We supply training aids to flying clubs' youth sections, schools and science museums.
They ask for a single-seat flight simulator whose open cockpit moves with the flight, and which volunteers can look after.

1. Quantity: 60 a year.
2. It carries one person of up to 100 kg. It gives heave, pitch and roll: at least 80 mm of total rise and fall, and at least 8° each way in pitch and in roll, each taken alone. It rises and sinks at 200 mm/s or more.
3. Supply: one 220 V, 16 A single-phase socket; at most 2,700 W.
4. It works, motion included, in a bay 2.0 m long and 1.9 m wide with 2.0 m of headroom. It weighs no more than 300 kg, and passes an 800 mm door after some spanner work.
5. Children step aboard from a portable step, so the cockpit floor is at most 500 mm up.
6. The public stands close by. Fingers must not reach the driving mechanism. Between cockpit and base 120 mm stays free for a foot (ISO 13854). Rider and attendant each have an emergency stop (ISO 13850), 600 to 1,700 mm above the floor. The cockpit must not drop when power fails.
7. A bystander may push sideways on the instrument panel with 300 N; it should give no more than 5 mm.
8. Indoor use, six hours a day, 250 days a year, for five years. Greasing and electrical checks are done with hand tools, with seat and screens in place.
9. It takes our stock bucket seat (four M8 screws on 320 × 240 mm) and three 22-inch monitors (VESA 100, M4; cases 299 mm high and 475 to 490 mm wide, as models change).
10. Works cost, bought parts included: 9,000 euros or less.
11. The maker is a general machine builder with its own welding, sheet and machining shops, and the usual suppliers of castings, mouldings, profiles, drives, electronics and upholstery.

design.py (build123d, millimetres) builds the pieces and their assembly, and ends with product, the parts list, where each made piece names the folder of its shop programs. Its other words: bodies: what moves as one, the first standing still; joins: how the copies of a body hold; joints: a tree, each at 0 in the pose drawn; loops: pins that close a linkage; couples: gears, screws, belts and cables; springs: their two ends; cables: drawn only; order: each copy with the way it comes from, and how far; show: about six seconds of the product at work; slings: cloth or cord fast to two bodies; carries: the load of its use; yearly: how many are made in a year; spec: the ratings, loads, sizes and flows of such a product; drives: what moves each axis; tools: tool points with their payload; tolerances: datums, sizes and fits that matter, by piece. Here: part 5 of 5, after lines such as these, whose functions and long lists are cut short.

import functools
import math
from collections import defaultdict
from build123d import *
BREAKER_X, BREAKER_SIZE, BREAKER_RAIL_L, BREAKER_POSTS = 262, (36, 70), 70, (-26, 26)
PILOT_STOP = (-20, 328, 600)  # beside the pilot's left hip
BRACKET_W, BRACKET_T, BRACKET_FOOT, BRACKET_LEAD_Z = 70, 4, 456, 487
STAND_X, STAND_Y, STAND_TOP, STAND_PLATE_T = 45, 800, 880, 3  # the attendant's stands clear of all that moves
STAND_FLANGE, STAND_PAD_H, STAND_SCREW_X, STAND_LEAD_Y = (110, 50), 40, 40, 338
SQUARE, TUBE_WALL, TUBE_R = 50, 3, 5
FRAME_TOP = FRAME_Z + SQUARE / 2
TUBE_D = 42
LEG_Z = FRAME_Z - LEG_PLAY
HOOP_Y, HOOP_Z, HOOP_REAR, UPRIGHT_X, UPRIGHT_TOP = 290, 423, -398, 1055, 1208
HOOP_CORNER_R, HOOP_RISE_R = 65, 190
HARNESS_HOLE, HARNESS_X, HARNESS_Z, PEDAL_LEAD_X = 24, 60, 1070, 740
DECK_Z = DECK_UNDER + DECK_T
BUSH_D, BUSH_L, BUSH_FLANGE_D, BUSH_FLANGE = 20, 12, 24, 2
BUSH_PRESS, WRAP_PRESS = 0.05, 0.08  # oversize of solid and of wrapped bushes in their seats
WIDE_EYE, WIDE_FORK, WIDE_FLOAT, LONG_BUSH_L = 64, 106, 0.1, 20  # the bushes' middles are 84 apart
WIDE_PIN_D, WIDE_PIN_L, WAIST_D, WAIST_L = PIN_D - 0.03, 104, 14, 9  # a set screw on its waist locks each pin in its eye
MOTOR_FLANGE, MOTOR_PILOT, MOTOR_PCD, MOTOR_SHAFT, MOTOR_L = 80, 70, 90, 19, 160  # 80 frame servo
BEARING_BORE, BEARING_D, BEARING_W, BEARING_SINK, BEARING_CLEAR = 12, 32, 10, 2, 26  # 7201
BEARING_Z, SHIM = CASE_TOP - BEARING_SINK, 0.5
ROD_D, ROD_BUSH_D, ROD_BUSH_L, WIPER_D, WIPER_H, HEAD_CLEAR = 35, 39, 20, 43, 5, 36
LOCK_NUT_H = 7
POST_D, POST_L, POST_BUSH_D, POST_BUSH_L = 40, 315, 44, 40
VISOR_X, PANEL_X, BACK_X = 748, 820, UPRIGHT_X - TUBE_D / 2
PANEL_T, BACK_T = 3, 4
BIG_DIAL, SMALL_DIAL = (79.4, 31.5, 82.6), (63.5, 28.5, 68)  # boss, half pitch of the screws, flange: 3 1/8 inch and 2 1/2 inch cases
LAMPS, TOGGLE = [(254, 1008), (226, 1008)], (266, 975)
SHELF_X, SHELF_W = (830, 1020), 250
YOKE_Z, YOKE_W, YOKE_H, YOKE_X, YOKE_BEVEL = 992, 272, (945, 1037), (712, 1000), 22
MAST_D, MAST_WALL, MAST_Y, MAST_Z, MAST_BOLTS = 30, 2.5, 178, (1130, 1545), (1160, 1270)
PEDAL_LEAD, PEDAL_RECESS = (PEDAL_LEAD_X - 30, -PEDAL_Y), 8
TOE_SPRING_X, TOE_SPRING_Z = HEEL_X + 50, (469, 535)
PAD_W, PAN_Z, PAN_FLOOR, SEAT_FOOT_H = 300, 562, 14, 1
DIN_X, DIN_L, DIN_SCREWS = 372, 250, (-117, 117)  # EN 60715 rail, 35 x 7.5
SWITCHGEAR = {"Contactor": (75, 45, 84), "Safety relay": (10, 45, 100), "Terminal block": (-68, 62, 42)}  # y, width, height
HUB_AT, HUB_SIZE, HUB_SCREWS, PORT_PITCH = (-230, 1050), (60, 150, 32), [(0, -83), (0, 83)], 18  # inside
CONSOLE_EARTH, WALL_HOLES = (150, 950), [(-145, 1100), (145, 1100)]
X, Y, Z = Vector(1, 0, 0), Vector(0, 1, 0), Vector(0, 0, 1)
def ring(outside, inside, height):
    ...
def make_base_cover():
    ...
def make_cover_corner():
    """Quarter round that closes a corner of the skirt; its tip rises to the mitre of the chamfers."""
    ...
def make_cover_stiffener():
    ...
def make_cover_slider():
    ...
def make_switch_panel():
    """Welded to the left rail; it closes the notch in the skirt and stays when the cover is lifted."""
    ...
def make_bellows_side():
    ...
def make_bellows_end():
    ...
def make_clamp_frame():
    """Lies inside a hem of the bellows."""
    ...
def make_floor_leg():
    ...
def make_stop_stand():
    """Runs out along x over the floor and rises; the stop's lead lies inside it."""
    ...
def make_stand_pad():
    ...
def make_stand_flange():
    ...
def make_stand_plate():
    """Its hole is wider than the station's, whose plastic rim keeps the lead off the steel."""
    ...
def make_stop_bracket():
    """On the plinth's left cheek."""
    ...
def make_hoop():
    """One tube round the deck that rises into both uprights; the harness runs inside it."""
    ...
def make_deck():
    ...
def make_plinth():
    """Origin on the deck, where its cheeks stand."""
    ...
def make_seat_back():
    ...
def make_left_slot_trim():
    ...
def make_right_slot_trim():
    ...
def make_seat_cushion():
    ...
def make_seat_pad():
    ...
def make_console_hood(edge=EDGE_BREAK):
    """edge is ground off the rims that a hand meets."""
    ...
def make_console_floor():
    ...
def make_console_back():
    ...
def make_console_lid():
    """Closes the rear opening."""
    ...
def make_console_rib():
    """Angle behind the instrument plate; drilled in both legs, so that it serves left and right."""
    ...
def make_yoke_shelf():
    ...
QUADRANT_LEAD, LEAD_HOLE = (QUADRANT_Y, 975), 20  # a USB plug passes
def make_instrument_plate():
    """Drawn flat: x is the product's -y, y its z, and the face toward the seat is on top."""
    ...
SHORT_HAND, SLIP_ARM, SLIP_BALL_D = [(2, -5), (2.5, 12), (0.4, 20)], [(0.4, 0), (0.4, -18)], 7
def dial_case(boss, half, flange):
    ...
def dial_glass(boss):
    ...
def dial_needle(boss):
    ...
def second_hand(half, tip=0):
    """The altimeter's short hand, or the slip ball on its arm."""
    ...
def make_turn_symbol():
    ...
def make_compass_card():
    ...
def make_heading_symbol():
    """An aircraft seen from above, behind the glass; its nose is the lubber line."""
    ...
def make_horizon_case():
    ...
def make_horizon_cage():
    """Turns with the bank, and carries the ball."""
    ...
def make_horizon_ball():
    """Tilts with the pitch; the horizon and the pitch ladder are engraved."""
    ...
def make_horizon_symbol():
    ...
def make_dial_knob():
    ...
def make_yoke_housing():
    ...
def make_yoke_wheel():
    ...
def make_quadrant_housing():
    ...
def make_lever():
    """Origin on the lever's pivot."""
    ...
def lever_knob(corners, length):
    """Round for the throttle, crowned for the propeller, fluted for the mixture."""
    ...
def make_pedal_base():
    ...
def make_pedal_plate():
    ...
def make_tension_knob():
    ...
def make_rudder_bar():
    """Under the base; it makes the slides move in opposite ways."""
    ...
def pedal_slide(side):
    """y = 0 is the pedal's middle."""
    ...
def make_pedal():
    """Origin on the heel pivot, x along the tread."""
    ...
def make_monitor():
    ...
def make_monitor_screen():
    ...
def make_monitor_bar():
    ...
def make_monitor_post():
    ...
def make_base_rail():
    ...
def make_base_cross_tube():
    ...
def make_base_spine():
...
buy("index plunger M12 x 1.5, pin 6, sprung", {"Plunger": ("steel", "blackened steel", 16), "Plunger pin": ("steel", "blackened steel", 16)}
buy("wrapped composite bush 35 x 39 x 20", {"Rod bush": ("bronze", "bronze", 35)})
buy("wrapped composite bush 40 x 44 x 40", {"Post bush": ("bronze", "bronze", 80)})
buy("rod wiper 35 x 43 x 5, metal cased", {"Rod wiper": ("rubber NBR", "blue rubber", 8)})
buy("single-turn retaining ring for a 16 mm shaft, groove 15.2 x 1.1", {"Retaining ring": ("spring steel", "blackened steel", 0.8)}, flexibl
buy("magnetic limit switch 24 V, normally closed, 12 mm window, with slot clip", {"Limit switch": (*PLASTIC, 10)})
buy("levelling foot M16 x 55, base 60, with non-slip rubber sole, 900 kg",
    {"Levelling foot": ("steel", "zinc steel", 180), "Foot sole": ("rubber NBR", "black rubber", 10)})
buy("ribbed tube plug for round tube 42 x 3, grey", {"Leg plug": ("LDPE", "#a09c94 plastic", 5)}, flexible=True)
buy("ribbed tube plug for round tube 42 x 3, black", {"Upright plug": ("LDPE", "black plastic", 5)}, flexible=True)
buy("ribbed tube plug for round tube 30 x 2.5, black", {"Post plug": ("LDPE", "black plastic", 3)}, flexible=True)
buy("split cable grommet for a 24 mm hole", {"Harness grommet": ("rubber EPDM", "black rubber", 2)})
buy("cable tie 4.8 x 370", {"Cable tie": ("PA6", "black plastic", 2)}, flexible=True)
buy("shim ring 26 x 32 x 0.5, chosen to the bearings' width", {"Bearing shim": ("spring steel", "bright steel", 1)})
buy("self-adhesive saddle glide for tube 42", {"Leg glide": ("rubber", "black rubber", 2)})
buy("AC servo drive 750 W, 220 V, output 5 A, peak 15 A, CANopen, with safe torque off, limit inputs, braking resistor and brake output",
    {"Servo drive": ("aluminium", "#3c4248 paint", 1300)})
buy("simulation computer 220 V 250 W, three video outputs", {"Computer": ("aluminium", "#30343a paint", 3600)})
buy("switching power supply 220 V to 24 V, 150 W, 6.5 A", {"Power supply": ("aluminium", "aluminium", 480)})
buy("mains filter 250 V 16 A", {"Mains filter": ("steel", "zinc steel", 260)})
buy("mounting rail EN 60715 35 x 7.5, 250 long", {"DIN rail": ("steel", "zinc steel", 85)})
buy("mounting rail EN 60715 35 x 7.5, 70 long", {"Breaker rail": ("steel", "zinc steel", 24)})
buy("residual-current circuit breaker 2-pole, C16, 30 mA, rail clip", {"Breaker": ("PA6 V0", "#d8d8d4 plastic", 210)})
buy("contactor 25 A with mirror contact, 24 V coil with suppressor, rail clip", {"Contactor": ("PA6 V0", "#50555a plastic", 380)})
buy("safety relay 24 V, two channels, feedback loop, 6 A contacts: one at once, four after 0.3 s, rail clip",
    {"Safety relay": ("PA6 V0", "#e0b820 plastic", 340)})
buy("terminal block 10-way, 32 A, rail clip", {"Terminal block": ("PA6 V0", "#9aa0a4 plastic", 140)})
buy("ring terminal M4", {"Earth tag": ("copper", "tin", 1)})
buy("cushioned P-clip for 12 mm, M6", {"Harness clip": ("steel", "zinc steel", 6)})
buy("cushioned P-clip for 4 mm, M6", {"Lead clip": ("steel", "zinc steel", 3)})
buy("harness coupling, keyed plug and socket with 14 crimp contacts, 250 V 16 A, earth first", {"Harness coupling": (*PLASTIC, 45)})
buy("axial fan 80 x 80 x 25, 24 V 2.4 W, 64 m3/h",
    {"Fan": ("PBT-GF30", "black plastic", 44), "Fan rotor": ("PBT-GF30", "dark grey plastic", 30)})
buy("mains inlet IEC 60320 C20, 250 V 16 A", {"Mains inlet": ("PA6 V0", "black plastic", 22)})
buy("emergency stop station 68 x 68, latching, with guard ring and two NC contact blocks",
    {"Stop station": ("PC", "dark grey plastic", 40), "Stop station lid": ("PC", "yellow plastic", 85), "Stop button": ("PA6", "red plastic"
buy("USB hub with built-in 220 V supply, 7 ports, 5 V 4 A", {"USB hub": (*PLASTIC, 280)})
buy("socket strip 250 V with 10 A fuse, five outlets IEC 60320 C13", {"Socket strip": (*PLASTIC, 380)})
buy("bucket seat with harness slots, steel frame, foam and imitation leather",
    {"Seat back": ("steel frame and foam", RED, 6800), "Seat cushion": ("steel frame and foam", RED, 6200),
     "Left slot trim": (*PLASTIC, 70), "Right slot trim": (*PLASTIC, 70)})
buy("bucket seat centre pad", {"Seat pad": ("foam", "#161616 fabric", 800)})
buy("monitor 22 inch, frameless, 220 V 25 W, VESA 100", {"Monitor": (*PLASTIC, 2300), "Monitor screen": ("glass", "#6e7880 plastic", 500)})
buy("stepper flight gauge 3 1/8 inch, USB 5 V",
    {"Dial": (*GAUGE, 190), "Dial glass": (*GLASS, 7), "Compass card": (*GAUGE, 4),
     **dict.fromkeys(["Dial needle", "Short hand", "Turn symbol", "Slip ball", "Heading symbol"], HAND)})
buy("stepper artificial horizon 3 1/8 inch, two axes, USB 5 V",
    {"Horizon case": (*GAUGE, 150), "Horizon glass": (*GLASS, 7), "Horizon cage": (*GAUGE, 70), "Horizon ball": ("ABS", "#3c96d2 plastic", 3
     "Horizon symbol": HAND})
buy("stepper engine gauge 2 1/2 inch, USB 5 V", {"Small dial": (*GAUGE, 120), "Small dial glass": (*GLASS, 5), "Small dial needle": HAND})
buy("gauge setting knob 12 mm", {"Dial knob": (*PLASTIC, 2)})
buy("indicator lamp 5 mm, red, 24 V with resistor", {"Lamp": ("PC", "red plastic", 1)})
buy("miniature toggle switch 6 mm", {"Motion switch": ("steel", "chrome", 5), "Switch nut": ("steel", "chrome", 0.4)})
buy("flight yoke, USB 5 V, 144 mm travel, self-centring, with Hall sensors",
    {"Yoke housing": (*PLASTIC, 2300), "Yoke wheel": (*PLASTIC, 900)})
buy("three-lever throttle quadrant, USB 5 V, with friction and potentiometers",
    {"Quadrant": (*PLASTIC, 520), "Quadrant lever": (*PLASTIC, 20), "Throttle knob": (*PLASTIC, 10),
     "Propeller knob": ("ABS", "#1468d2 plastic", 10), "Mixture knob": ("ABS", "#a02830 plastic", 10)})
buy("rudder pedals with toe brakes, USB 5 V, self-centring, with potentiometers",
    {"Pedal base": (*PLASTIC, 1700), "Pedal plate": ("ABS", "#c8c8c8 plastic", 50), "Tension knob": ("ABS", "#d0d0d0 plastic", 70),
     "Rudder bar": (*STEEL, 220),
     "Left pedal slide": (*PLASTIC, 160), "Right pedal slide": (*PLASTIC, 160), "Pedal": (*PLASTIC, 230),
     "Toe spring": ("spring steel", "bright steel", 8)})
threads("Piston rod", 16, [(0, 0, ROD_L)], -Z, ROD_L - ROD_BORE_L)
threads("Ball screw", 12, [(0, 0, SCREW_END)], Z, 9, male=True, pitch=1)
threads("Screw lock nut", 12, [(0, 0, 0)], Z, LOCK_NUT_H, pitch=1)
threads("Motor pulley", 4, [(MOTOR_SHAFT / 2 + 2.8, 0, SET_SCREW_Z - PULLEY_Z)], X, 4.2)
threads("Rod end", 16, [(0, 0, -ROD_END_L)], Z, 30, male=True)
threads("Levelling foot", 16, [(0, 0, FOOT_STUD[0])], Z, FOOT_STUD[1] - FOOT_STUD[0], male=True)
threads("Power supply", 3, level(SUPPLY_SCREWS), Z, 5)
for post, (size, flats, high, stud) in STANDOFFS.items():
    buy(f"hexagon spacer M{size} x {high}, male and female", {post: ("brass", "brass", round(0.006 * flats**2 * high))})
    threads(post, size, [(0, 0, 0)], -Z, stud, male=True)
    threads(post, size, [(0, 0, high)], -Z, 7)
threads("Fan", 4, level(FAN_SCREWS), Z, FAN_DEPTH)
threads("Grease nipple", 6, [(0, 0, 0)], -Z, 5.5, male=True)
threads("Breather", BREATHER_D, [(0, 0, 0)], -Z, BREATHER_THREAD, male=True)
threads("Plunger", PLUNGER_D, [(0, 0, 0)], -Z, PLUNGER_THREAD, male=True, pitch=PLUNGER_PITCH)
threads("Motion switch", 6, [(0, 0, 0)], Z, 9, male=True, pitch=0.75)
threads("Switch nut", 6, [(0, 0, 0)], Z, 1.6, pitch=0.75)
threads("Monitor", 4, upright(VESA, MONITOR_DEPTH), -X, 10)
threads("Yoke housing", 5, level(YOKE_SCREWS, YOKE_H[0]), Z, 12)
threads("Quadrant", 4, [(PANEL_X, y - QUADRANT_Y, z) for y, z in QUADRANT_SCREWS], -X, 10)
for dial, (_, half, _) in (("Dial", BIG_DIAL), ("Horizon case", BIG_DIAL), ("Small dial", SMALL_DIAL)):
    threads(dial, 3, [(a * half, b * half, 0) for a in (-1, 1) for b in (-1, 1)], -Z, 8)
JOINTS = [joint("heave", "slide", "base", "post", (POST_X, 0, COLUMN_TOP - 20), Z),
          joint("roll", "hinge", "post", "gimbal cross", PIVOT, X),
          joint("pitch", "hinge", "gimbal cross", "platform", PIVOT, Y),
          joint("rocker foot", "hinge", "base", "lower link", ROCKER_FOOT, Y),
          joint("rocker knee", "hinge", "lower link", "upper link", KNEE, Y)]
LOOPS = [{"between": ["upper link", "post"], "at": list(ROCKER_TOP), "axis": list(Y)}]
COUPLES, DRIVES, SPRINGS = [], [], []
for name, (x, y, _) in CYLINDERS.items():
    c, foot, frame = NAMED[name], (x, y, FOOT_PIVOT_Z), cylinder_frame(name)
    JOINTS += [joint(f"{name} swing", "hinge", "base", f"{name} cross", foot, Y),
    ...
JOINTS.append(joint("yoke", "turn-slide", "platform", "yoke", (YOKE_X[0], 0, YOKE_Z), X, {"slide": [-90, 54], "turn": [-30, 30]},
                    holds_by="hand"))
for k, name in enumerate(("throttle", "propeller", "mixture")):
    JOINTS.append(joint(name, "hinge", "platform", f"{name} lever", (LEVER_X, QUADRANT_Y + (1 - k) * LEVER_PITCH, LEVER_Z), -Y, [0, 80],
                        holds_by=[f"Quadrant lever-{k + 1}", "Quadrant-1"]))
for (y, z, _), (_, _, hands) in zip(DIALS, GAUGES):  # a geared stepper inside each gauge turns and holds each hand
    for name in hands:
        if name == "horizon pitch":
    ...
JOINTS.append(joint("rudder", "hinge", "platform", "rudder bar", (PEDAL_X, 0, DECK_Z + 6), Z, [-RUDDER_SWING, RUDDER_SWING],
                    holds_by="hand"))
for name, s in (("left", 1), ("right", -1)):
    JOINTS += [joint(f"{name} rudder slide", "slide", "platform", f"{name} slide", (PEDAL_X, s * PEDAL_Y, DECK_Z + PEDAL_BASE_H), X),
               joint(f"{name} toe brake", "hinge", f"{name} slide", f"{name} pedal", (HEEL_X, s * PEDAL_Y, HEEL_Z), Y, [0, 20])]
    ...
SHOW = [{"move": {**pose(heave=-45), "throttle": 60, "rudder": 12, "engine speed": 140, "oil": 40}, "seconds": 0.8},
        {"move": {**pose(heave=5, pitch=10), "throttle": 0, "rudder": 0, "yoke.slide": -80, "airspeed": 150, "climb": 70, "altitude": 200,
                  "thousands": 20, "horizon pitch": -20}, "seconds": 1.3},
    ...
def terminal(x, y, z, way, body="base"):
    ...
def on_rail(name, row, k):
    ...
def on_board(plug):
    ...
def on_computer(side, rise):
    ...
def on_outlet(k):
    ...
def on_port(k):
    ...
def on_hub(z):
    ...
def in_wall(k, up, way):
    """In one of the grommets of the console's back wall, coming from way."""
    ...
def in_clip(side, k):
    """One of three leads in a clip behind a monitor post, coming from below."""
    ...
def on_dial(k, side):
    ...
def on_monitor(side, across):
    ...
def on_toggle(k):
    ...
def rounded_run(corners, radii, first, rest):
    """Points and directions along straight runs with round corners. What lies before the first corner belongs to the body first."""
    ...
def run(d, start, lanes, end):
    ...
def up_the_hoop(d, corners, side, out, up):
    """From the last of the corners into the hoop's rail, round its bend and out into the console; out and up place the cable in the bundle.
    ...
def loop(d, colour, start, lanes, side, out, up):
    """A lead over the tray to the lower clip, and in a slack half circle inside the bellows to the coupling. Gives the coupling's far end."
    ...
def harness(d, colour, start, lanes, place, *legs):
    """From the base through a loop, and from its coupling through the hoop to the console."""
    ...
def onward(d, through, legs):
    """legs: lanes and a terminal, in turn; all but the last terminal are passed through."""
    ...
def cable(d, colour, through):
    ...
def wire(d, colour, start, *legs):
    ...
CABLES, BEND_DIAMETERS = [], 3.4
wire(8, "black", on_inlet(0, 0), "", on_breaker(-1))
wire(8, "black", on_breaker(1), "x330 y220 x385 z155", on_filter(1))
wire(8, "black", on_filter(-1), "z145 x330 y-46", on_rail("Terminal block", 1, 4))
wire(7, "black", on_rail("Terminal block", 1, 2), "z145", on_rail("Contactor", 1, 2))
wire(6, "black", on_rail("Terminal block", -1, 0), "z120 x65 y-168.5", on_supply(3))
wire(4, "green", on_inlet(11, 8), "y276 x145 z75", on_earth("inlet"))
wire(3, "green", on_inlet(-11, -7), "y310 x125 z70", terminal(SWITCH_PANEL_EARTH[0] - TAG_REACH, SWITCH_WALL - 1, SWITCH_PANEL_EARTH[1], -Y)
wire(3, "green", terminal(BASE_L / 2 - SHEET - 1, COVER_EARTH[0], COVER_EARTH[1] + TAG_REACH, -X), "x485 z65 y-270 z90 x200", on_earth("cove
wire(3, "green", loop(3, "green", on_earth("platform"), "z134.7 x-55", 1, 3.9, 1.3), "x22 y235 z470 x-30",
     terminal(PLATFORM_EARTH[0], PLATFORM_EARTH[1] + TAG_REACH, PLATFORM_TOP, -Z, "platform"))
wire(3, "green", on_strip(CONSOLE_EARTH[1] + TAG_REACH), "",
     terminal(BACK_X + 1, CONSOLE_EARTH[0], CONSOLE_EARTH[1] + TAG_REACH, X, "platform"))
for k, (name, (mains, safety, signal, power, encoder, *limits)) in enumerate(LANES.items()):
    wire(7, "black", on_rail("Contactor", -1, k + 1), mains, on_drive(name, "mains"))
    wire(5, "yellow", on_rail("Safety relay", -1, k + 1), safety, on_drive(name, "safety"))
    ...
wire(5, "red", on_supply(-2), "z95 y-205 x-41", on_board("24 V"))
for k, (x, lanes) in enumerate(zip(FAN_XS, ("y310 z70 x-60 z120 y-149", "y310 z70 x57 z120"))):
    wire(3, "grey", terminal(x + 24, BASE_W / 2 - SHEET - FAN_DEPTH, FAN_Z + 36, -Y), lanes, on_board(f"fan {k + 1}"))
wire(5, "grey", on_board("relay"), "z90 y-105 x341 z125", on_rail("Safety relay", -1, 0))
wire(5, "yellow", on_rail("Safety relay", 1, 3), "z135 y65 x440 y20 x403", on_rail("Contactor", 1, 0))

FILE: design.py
STAND_LEAD = [Vector(STAND_X, STAND_LEAD_Y, FRAME_TOP), Vector(STAND_X, STAND_LEAD_Y, LEG_Z), Vector(STAND_X, STAND_Y, LEG_Z),
              Vector(STAND_X, STAND_Y, STAND_TOP + STAND_PLATE_T + CONTACTS_Z)]
cable(5, "yellow", run(5, on_rail("Safety relay", 1, 0), "z125 x440 y125 x45", terminal(*STAND_LEAD[0], Z))[:-1]
      + rounded_run(STAND_LEAD, [BEND_DIAMETERS * 5, HOOP_CORNER_R], "base", "base"))
wire(5, "yellow", loop(5, "yellow", on_rail("Safety relay", 1, 1), "z132.5 y-30 x305 y240 x-50", 1, 0, 3.5),
     f"x28 z{BRACKET_LEAD_Z} x{PILOT_STOP[0]}", terminal(*(Vector(PILOT_STOP) + Z * CONTACTS_Z), -Z, "platform"))
harness(4, "grey", on_board("panel"), "z134.6", (1, -3.7, 1.4), "x850 y235 z970.5", on_toggle(-1))
for k, (lamp, lanes) in enumerate(zip(LAMPS, ("x844", "x842"))):
    wire(2, "red", on_toggle(k), lanes, terminal(PANEL_X + PANEL_T + 1, *lamp, X, "platform"))

# computer and monitors: bought leads with their plugs, laid outside the console
wire(6, "black", on_outlet(0), "x1100 y115 z1025", on_computer(1, 0))
wire(4, "blue", on_computer(-1, COMPUTER_PORTS["hub"]), "y-185 z1100", in_wall(0, 0, X), "x980 y-185", on_hub(WALL_HOLES[0][1]))
MONITOR_LANES = {0: ("y-148 x1095 z1245", "z1365 y-60", "x1095 z1250 y170 x1040", "z1365 y60"),
                 1: ("y-145.3 x1105 z1265", "z1318 x1080 y403 z1354", "x1095 y245 z1265 x1044.8", "z1328 y506 z1365"),
                 -1: ("y-185 x1095 z1265 x1044.8", "z1328 y-340 x920 y-465 x865 y-506",
                      "x1095 y170 z1265 x1044.8", "z1328 y-50 z1365 x986 y-403")}
for k, (side, (video, video_over, feed, feed_over)) in enumerate(MONITOR_LANES.items()):
    wire(5, "black", on_computer(-1, COMPUTER_PORTS[f"video {k + 1}"]), video, in_clip(0, k), video_over, on_monitor(side, -60))
    wire(5, "black", on_outlet(4 - k), feed, in_clip(1, k), feed_over, on_monitor(side, 60))

# hub: its supply, the controller board, yoke, quadrant, pedals and the chain of gauges
wire(5, "black", on_outlet(1), "x1095 y145", in_wall(1, 4, X), "x1010 z1140 y-155", on_hub(HUB_AT[1] + 20))
harness(4, "blue", on_board("host"), "z85 y-230 z136", (-1, 0, 0), "x985 z1040 y-230", on_port(4))
wire(4, "black", terminal(SHELF_X[0] + 90, -YOKE_W / 2, YOKE_Z - 20, -Y, "platform"), "y-230 z1025 x975", on_port(0))
wire(4, "black", terminal(PANEL_X, *QUADRANT_LEAD, X, "platform"), "x985 y-200 z1014", on_port(1))
PEDAL_RISE = up_the_hoop(4, [Vector(*PEDAL_LEAD, DECK_Z + PEDAL_RECESS), Vector(*PEDAL_LEAD, HOOP_Z),
                             Vector(PEDAL_LEAD_X, PEDAL_LEAD[1], HOOP_Z)], -1, -6, 0)
cable(4, "black", onward(4, PEDAL_RISE, ("x980 y-230", on_port(2))))
GAUGE_CHAIN = [(6, -1, 1), (5, -1, 1), (4, -1, 1), (3, -1, 1), (8, -1, 1), (7, 1, -1), (0, 1, -1), (1, 1, -1), (2, 1, -1)]
wire(4, "grey", on_port(6), "x910 y-275 z1195", on_dial(*GAUGE_CHAIN[0][:2]))
for (a, _, leaving), (b, entering, _) in zip(GAUGE_CHAIN, GAUGE_CHAIN[1:]):
    wire(4, "grey", on_dial(a, leaving), "x908", on_dial(b, entering))


def copies(piece, shape):
    return [place * shape for place in PLACES[piece]]


if __name__ == "__main__":
    assembly = Compound(children=[
        *copies("Base spine", make_base_spine()),  # Base spine
        *copies("Base cross tube", make_base_cross_tube()),  # Base cross tube
        *copies("Base rail", make_base_rail()),  # Base rail
        *copies("Leg socket", make_leg_socket()),  # Leg socket
        *copies("Rear foot bar", make_rear_foot_bar()),  # Rear foot bar
        *copies("Front foot bar", make_front_foot_bar()),  # Front foot bar
        *copies("Hinge pad", make_hinge_pad()),  # Hinge pad
        *copies("Post pad", make_post_pad()),  # Post pad
        *copies("Cover pillar", make_cover_pillar()),  # Cover pillar
        *copies("Switch panel", make_switch_panel()),  # Switch panel
        *copies("Stand pad", make_stand_pad()),  # Stand pad
        *copies("Weld bush", make_weld_bush()),  # Weld bush
        *copies("Levelling foot", make_levelling_foot()),  # Levelling foot
        *copies("Foot sole", make_foot_sole()),  # Foot sole
        *copies("Plunger", make_plunger_body()),  # Plunger
        *copies("Plunger pin", make_plunger_pin()),  # Plunger pin
        *copies("Thin nut M16", make_nut(16, 24, 8)),  # Thin nut M16
        *copies("Floor leg", make_floor_leg()),  # Floor leg
        *copies("Leg plug", tube_plug(TUBE_D, TUBE_D - 2 * TUBE_WALL)),  # Leg plug
        *copies("Leg glide", make_leg_glide()),  # Leg glide
        *copies("Leg sleeve", make_leg_sleeve()),  # Leg sleeve
        *copies("Cap screw M10x60", make_screw("Cap screw M10x60")),  # Cap screw M10x60
        *copies("Lock nut M10", make_nut(10, 16, 8.4, 3)),  # Lock nut M10
        *copies("Stop stand", make_stop_stand()),  # Stop stand
        *copies("Stand flange", make_stand_flange()),  # Stand flange
        *copies("Stand plate", make_stand_plate()),  # Stand plate
        *copies("Stop station", make_station_base()),  # Stop station
        *copies("Stop station lid", make_station_lid()),  # Stop station lid
        *copies("Stop button", make_stop_head()),  # Stop button
        *copies("Washer M10", ring(*WASHER)),  # Washer M10
        *copies("Electrics tray", make_electrics_tray()),  # Electrics tray
        *copies("Clinch nut M3", make_clinch_nut(3)),  # Clinch nut M3
        *copies("Clinch nut M4", make_clinch_nut(4)),  # Clinch nut M4
        *copies("Clinch nut M6", make_clinch_nut(6)),  # Clinch nut M6
        *copies("Earth stud", make_earth_stud()),  # Earth stud
        *copies("Earth tag", make_earth_tag()),  # Earth tag
        *copies("Lock nut M4", make_nut(4, 7, 3.2, 1.8)),  # Lock nut M4
        *copies("Power supply", make_power_supply()),  # Power supply
        *copies("Pan screw M3x5", make_screw("Pan screw M3x5")),  # Pan screw M3x5
        *copies("Servo drive", make_servo_drive()),  # Servo drive
        *copies("Mains filter", make_mains_filter()),  # Mains filter
        *copies("Nylon patch screw M4x6", make_screw("Nylon patch screw M4x6")),  # Nylon patch screw M4x6
        *copies("DIN rail", din_rail(DIN_L, DIN_SCREWS, 4)),  # DIN rail
        *copies("Terminal block", switchgear(*SWITCHGEAR["Terminal block"][1:])),  # Terminal block
        *copies("Safety relay", switchgear(*SWITCHGEAR["Safety relay"][1:])),  # Safety relay
        *copies("Contactor", switchgear(*SWITCHGEAR["Contactor"][1:])),  # Contactor
        *copies("Breaker rail", din_rail(BREAKER_RAIL_L, BREAKER_POSTS, 6)),  # Breaker rail
        *copies("Breaker", switchgear(*BREAKER_SIZE, lever=True)),  # Breaker
        *copies("Thin nut M6", make_nut(6, 10, 3)),  # Thin nut M6
        *copies("Board standoff", make_standoff(*STANDOFFS["Board standoff"])),  # Board standoff
        *copies("Controller board", make_controller_board()),  # Controller board
        *copies("Pan screw M3x6", make_screw("Pan screw M3x6")),  # Pan screw M3x6
        *copies("Clip post", make_standoff(*STANDOFFS["Clip post"])),  # Clip post
        *copies("Harness clip", make_harness_clip()),  # Harness clip
        *copies("Lead clip", make_lead_clip()),  # Lead clip
        *copies("Nylon patch screw M6x8", make_screw("Nylon patch screw M6x8")),  # Nylon patch screw M6x8
        *copies("Nylon patch screw M6x12", make_screw("Nylon patch screw M6x12")),  # Nylon patch screw M6x12
        *copies("Thrust block", make_thrust_block()),  # Thrust block
        *copies("Bearing shim", ring(BEARING_D - 0.1, BEARING_CLEAR, SHIM)),  # Bearing shim
        *copies("Screw bearing outer", ring(BEARING_D, 18.5, BEARING_W)),  # Screw bearing outer
        *copies("Screw bearing inner", ring(18.4, BEARING_BORE, BEARING_W)),  # Screw bearing inner
        *copies("Low buffer", make_low_buffer()),  # Low buffer
        *copies("Ball screw", make_ball_screw()),  # Ball screw
        *copies("Ball nut", make_ball_nut()),  # Ball nut
        *copies("Piston", make_piston()),  # Piston
        *copies("Piston magnet", make_magnet()),  # Piston magnet
        *copies("Piston rod", make_piston_rod()),  # Piston rod
        *copies("Nylon patch screw M5x20", make_screw("Nylon patch screw M5x20")),  # Nylon patch screw M5x20
        *copies("Screw collar", make_screw_collar()),  # Screw collar
        *copies("Pulley key", make_pulley_key()),  # Pulley key
        *copies("Belt case", make_belt_case()),  # Belt case
        *copies("Servo motor", make_servo_motor()),  # Servo motor
        *copies("Servo rotor", make_servo_rotor()),  # Servo rotor
        *copies("Screw pulley", pulley(BEARING_BORE, 4, 1.8)),  # Screw pulley
        *copies("Motor pulley", pulley(MOTOR_SHAFT, 6, 2.8)),  # Motor pulley
        *copies("Timing belt", make_timing_belt()),  # Timing belt
        *copies("Cap screw M5x20", make_screw("Cap screw M5x20")),  # Cap screw M5x20
        *copies("Set screw M4x4", make_screw("Set screw M4x4")),  # Set screw M4x4
        *copies("Screw lock nut", make_nut(12, 19, LOCK_NUT_H)),  # Screw lock nut
        *copies("Cable tie", make_cable_tie()),  # Cable tie
        *copies("Barrel", make_barrel()),  # Barrel
        *copies("Limit switch", make_limit_switch()),  # Limit switch
        *copies("Grease nipple", make_grease_nipple()),  # Grease nipple
        *copies("Breather", make_breather()),  # Breather
        *copies("Case lid", make_case_lid()),  # Case lid
        *copies("Nylon patch screw M4x10", make_screw("Nylon patch screw M4x10")),  # Nylon patch screw M4x10
        *copies("Clevis", make_clevis()),  # Clevis
        *copies("Cap screw M6x90", make_screw("Cap screw M6x90")),  # Cap screw M6x90
        *copies("Cylinder head", make_cylinder_head()),  # Cylinder head
        *copies("Rod bush", ring(ROD_BUSH_D + WRAP_PRESS, ROD_D, ROD_BUSH_L)),  # Rod bush
        *copies("Rod wiper", ring(WIPER_D + WRAP_PRESS, ROD_D, WIPER_H)),  # Rod wiper
        *copies("High buffer", make_high_buffer()),  # High buffer
        *copies("Cap screw M6x35", make_screw("Cap screw M6x35")),  # Cap screw M6x35
        *copies("Rod end", make_rod_end()),  # Rod end
        *copies("Rod end ball", make_rod_end_ball()),  # Rod end ball
        *copies("Rod fork", make_rod_fork()),  # Rod fork
        *copies("Fork bush", make_fork_bush()),  # Fork bush
        *copies("Dowel", make_dowel()),  # Dowel
        *copies("Hinge pin", make_hinge_pin()),  # Hinge pin
        *copies("Retaining ring", make_retaining_ring()),  # Retaining ring
        *copies("Cross shaft", make_cross_shaft()),  # Cross shaft
        *copies("Flanged bush", flanged_bush(BUSH_L)),  # Flanged bush
        *copies("Bearing block", make_bearing_block()),  # Bearing block
        *copies("Cap screw M8x25", make_screw("Cap screw M8x25")),  # Cap screw M8x25
        *copies("Column flange", make_column_flange()),  # Column flange
        *copies("Guide column", make_guide_column()),  # Guide column
        *copies("Post bush", ring(POST_BUSH_D + WRAP_PRESS, POST_D, POST_BUSH_L)),  # Post bush
        *copies("Cap screw M10x20", make_screw("Cap screw M10x20")),  # Cap screw M10x20
        *copies("Rocker link", make_rocker_link()),  # Rocker link
        *copies("Rocker foot", make_rocker_foot()),  # Rocker foot
        *copies("Long bush", flanged_bush(LONG_BUSH_L)),  # Long bush
        *copies("Wide pin", make_wide_pin()),  # Wide pin
        *copies("Set screw M8x10", make_screw("Set screw M8x10")),  # Set screw M8x10
        *copies("Gimbal cross", make_gimbal_cross()),  # Gimbal cross
        *copies("Gimbal block", make_gimbal_block()),  # Gimbal block
        *copies("Base cover", make_base_cover()),  # Base cover
        *copies("Cover stiffener", make_cover_stiffener()),  # Cover stiffener
        *copies("Cover slider", make_cover_slider()),  # Cover slider
        *copies("Cover corner", make_cover_corner()),  # Cover corner
        *copies("Fan", make_fan()),  # Fan
        *copies("Fan rotor", make_fan_rotor()),  # Fan rotor
        *copies("Nylon patch screw M4x12", make_screw("Nylon patch screw M4x12")),  # Nylon patch screw M4x12
        *copies("Bellows side", make_bellows_side()),  # Bellows side
        *copies("Bellows end", make_bellows_end()),  # Bellows end
        *copies("Clamp frame", make_clamp_frame()),  # Clamp frame
        *copies("Nylon patch screw M4x8", make_screw("Nylon patch screw M4x8")),  # Nylon patch screw M4x8
        *copies("Nylon patch screw M5x10", make_screw("Nylon patch screw M5x10")),  # Nylon patch screw M5x10
        *copies("Mains inlet", make_mains_inlet()),  # Mains inlet
        *copies("Pan screw M3x8", make_screw("Pan screw M3x8")),  # Pan screw M3x8
        *copies("Hoop", make_hoop()),  # Hoop
        *copies("Deck bearer", make_deck_bearer()),  # Deck bearer
        *copies("Main beam", make_main_beam()),  # Main beam
        *copies("Nose beam", make_nose_beam()),  # Nose beam
        *copies("Riser", make_riser()),  # Riser
        *copies("Platform plate", make_platform_plate()),  # Platform plate
        *copies("Bellows ring", make_bellows_ring()),  # Bellows ring
        *copies("Seat boss", make_seat_boss()),  # Seat boss
        *copies("Upright plug", tube_plug(TUBE_D, TUBE_D - 2 * TUBE_WALL)),  # Upright plug
        *copies("Post head", make_post_head()),  # Post head
        *copies("Guide post", make_guide_post()),  # Guide post
        *copies("Cap screw M12x35", make_screw("Cap screw M12x35")),  # Cap screw M12x35
        *copies("Harness grommet", make_harness_grommet()),  # Harness grommet
        *copies("Harness coupling", make_harness_coupling()),  # Harness coupling
        *copies("Cap screw M8x20", make_screw("Cap screw M8x20")),  # Cap screw M8x20
        *copies("Seat cushion", make_seat_cushion()),  # Seat cushion
        *copies("Seat pad", make_seat_pad()),  # Seat pad
        *copies("Deck", make_deck()),  # Deck
        *copies("Plinth", make_plinth()),  # Plinth
        *copies("Stop bracket", make_stop_bracket()),  # Stop bracket
        *copies("Cable gland", make_gland()),  # Cable gland
        *copies("Seat back", make_seat_back()),  # Seat back
        *copies("Left slot trim", make_left_slot_trim()),  # Left slot trim
        *copies("Right slot trim", make_right_slot_trim()),  # Right slot trim
        *copies("Pedal base", make_pedal_base()),  # Pedal base
        *copies("Pedal plate", make_pedal_plate()),  # Pedal plate
        *copies("Tension knob", make_tension_knob()),  # Tension knob
        *copies("Rudder bar", make_rudder_bar()),  # Rudder bar
        *copies("Left pedal slide", pedal_slide(1)),  # Left pedal slide
        *copies("Pedal", make_pedal()),  # Pedal
        *copies("Toe spring", ring(12, 8.8, TOE_SPRING_Z[1] - TOE_SPRING_Z[0])),  # Toe spring
        *copies("Right pedal slide", pedal_slide(-1)),  # Right pedal slide
        *copies("Cap screw M6x25", make_screw("Cap screw M6x25")),  # Cap screw M6x25
        *copies("Cap screw M6x30", make_screw("Cap screw M6x30")),  # Cap screw M6x30
        *copies("Console floor", make_console_floor()),  # Console floor
        *copies("Console hood", make_console_hood()),  # Console hood
        *copies("Yoke shelf", make_yoke_shelf()),  # Yoke shelf
        *copies("Console back", make_console_back()),  # Console back
        *copies("Console rib", make_console_rib()),  # Console rib
        *copies("USB hub", make_usb_hub()),  # USB hub
        *copies("Socket strip", make_socket_strip()),  # Socket strip
        *copies("Computer", make_computer()),  # Computer
        *copies("Nylon patch screw M4x5", make_screw("Nylon patch screw M4x5")),  # Nylon patch screw M4x5
        *copies("Monitor bar", make_monitor_bar()),  # Monitor bar
        *copies("Monitor post", make_monitor_post()),  # Monitor post
        *copies("Post plug", tube_plug(MAST_D, MAST_D - 2 * MAST_WALL)),  # Post plug
        *copies("Monitor", make_monitor()),  # Monitor

        *copies("Monitor screen", make_monitor_screen()),  # Monitor screen
        *copies("Nylon patch screw M4x14", make_screw("Nylon patch screw M4x14")),  # Nylon patch screw M4x14
        *copies("Instrument plate", make_instrument_plate()),  # Instrument plate
        *copies("Dial", dial_case(*BIG_DIAL)),  # Dial
        *copies("Dial needle", dial_needle(BIG_DIAL[0])),  # Dial needle
        *copies("Dial glass", dial_glass(BIG_DIAL[0])),  # Dial glass
        *copies("Short hand", second_hand(SHORT_HAND)),  # Short hand
        *copies("Turn symbol", make_turn_symbol()),  # Turn symbol
        *copies("Slip ball", second_hand(SLIP_ARM, SLIP_BALL_D)),  # Slip ball
        *copies("Compass card", make_compass_card()),  # Compass card
        *copies("Heading symbol", make_heading_symbol()),  # Heading symbol
        *copies("Horizon case", make_horizon_case()),  # Horizon case
        *copies("Horizon glass", dial_glass(BIG_DIAL[0])),  # Horizon glass
        *copies("Horizon cage", make_horizon_cage()),  # Horizon cage
        *copies("Horizon ball", make_horizon_ball()),  # Horizon ball
        *copies("Horizon symbol", make_horizon_symbol()),  # Horizon symbol
        *copies("Small dial", dial_case(*SMALL_DIAL)),  # Small dial
        *copies("Small dial glass", dial_glass(SMALL_DIAL[0])),  # Small dial glass
        *copies("Small dial needle", dial_needle(SMALL_DIAL[0])),  # Small dial needle
        *copies("Pan screw M3x10", make_screw("Pan screw M3x10")),  # Pan screw M3x10
        *copies("Dial knob", make_dial_knob()),  # Dial knob
        *copies("Lamp", make_lamp()),  # Lamp
        *copies("Motion switch", make_toggle_switch()),  # Motion switch
        *copies("Switch nut", make_nut(6, 8, 1.6)),  # Switch nut
        *copies("Quadrant", make_quadrant_housing()),  # Quadrant
        *copies("Quadrant lever", make_lever()),  # Quadrant lever
        *copies("Throttle knob", lever_knob(0, 22)),  # Throttle knob
        *copies("Propeller knob", lever_knob(6, 22)),  # Propeller knob
        *copies("Mixture knob", lever_knob(10, 22)),  # Mixture knob
        *copies("Yoke housing", make_yoke_housing()),  # Yoke housing
        *copies("Yoke wheel", make_yoke_wheel()),  # Yoke wheel
        *copies("Nylon patch screw M5x12", make_screw("Nylon patch screw M5x12")),  # Nylon patch screw M5x12
        *copies("Console lid", make_console_lid()),  # Console lid
    ])

product = {
    "name": "Motion platform flight simulator",
    "yearly": 60,
    "pieces": PIECES,
    "bodies": dict(BODIES),
    "joins": JOINS,
    "joints": JOINTS,
    "loops": LOOPS,
    "couples": COUPLES,
    "drives": DRIVES,
    "springs": SPRINGS,
    "slings": [[panel, "base", "platform"] for panel in NAMED["bellows"]],
    "tools": [{"on": "Seat cushion-1", "at": [40, 0, PAN_Z], "payload_kg": 100}],
    "carries": [{"on": ["Seat cushion-1"], "newtons": 1000}],
    # Rails
    #   220 V, 16 A: inlet, residual-current breaker (the main switch), filter, terminal block. It feeds the 24 V supply, the console's socket
    #     strip (computer, three monitors and hub, 1.7 A) and, through the 25 A contactor, the three servo drives (1.5 mm2). Their 5 A and 15 A
    #     are motor currents; the mains gives only the power, 1.1 kW or 7.5 A for the whole machine in its hardest duty, and the drives'
    #     power limits keep the peaks within 2700 W.
    #   24 V, 6.5 A: power supply to the controller board, behind its 4 A fuse. 3.3 V, 0.5 A: converter on the board. 5 V, 4 A: USB hub.
    #   Safe 24 V, 1.7 A: from the board's relay plug through the safety relay's delayed contacts to the brakes and the drives' STO inputs.
    #   Earth: switch panel, tray, cover, platform and console each have a stud or screw of their own, masked from the paint.
    # Loads and inputs
    #   Motor and brake (24 V, 0.5 A) of each cylinder: its drive's power stage and brake output, by the orange cable. Encoder: the drive's
    #     input, by the black cable. Two limit switches: the drive's own limit inputs, by the thin grey cables; it has 3 mm to the buffer.
    #   Drives: CAN from the board's three drive plugs, by the grey cables. Quick stop, both STO channels and the brake's 24 V: from the
    #     safety relay alone, by the yellow cables.
    #   Both stop buttons: in series in the safety relay's two channels, by the yellow cables. The relay at once has the drives ramp down, and
    #     0.3 s later cuts STO, brake supply and contactor (stop category 1). It resets only if the contactor's mirror contact has closed.
    #     The board only reads it, and after a stop enables the drives when the motion switch is set anew.
    #   Two fans (24 V, 0.1 A): the board's fan plugs. Motion switch and two lamps: the board's panel plug.
    #   Board, yoke, quadrant, pedals and the chain of nine gauges: USB hub, by USB from the computer. Monitors: video leads from the computer.
    #   The leads in the two loops end in crimped couplings, so that a loop is changed alone and the upper frame lifts off.
    "cables": CABLES,
    "order": ORDER,
    "show": SHOW,
    # The width over the gimbal's thrust faces sets the roll hinge's end float.
    "tolerances": {"Gimbal cross": {"general": "ISO 2768-mK", "datums": [[WIDE_PIN_D / 2, 0, WIDE_FORK / 2 - LONG_BUSH_L / 2]],
                                    "features": [{"at": [s * WIDE_EYE / 2, BUSH_D / 2, 0], "place": 0.025} for s in (-1, 1)]}},
    "spec": {"grams": 256000, "volts": 220, "watts": 2700},
}
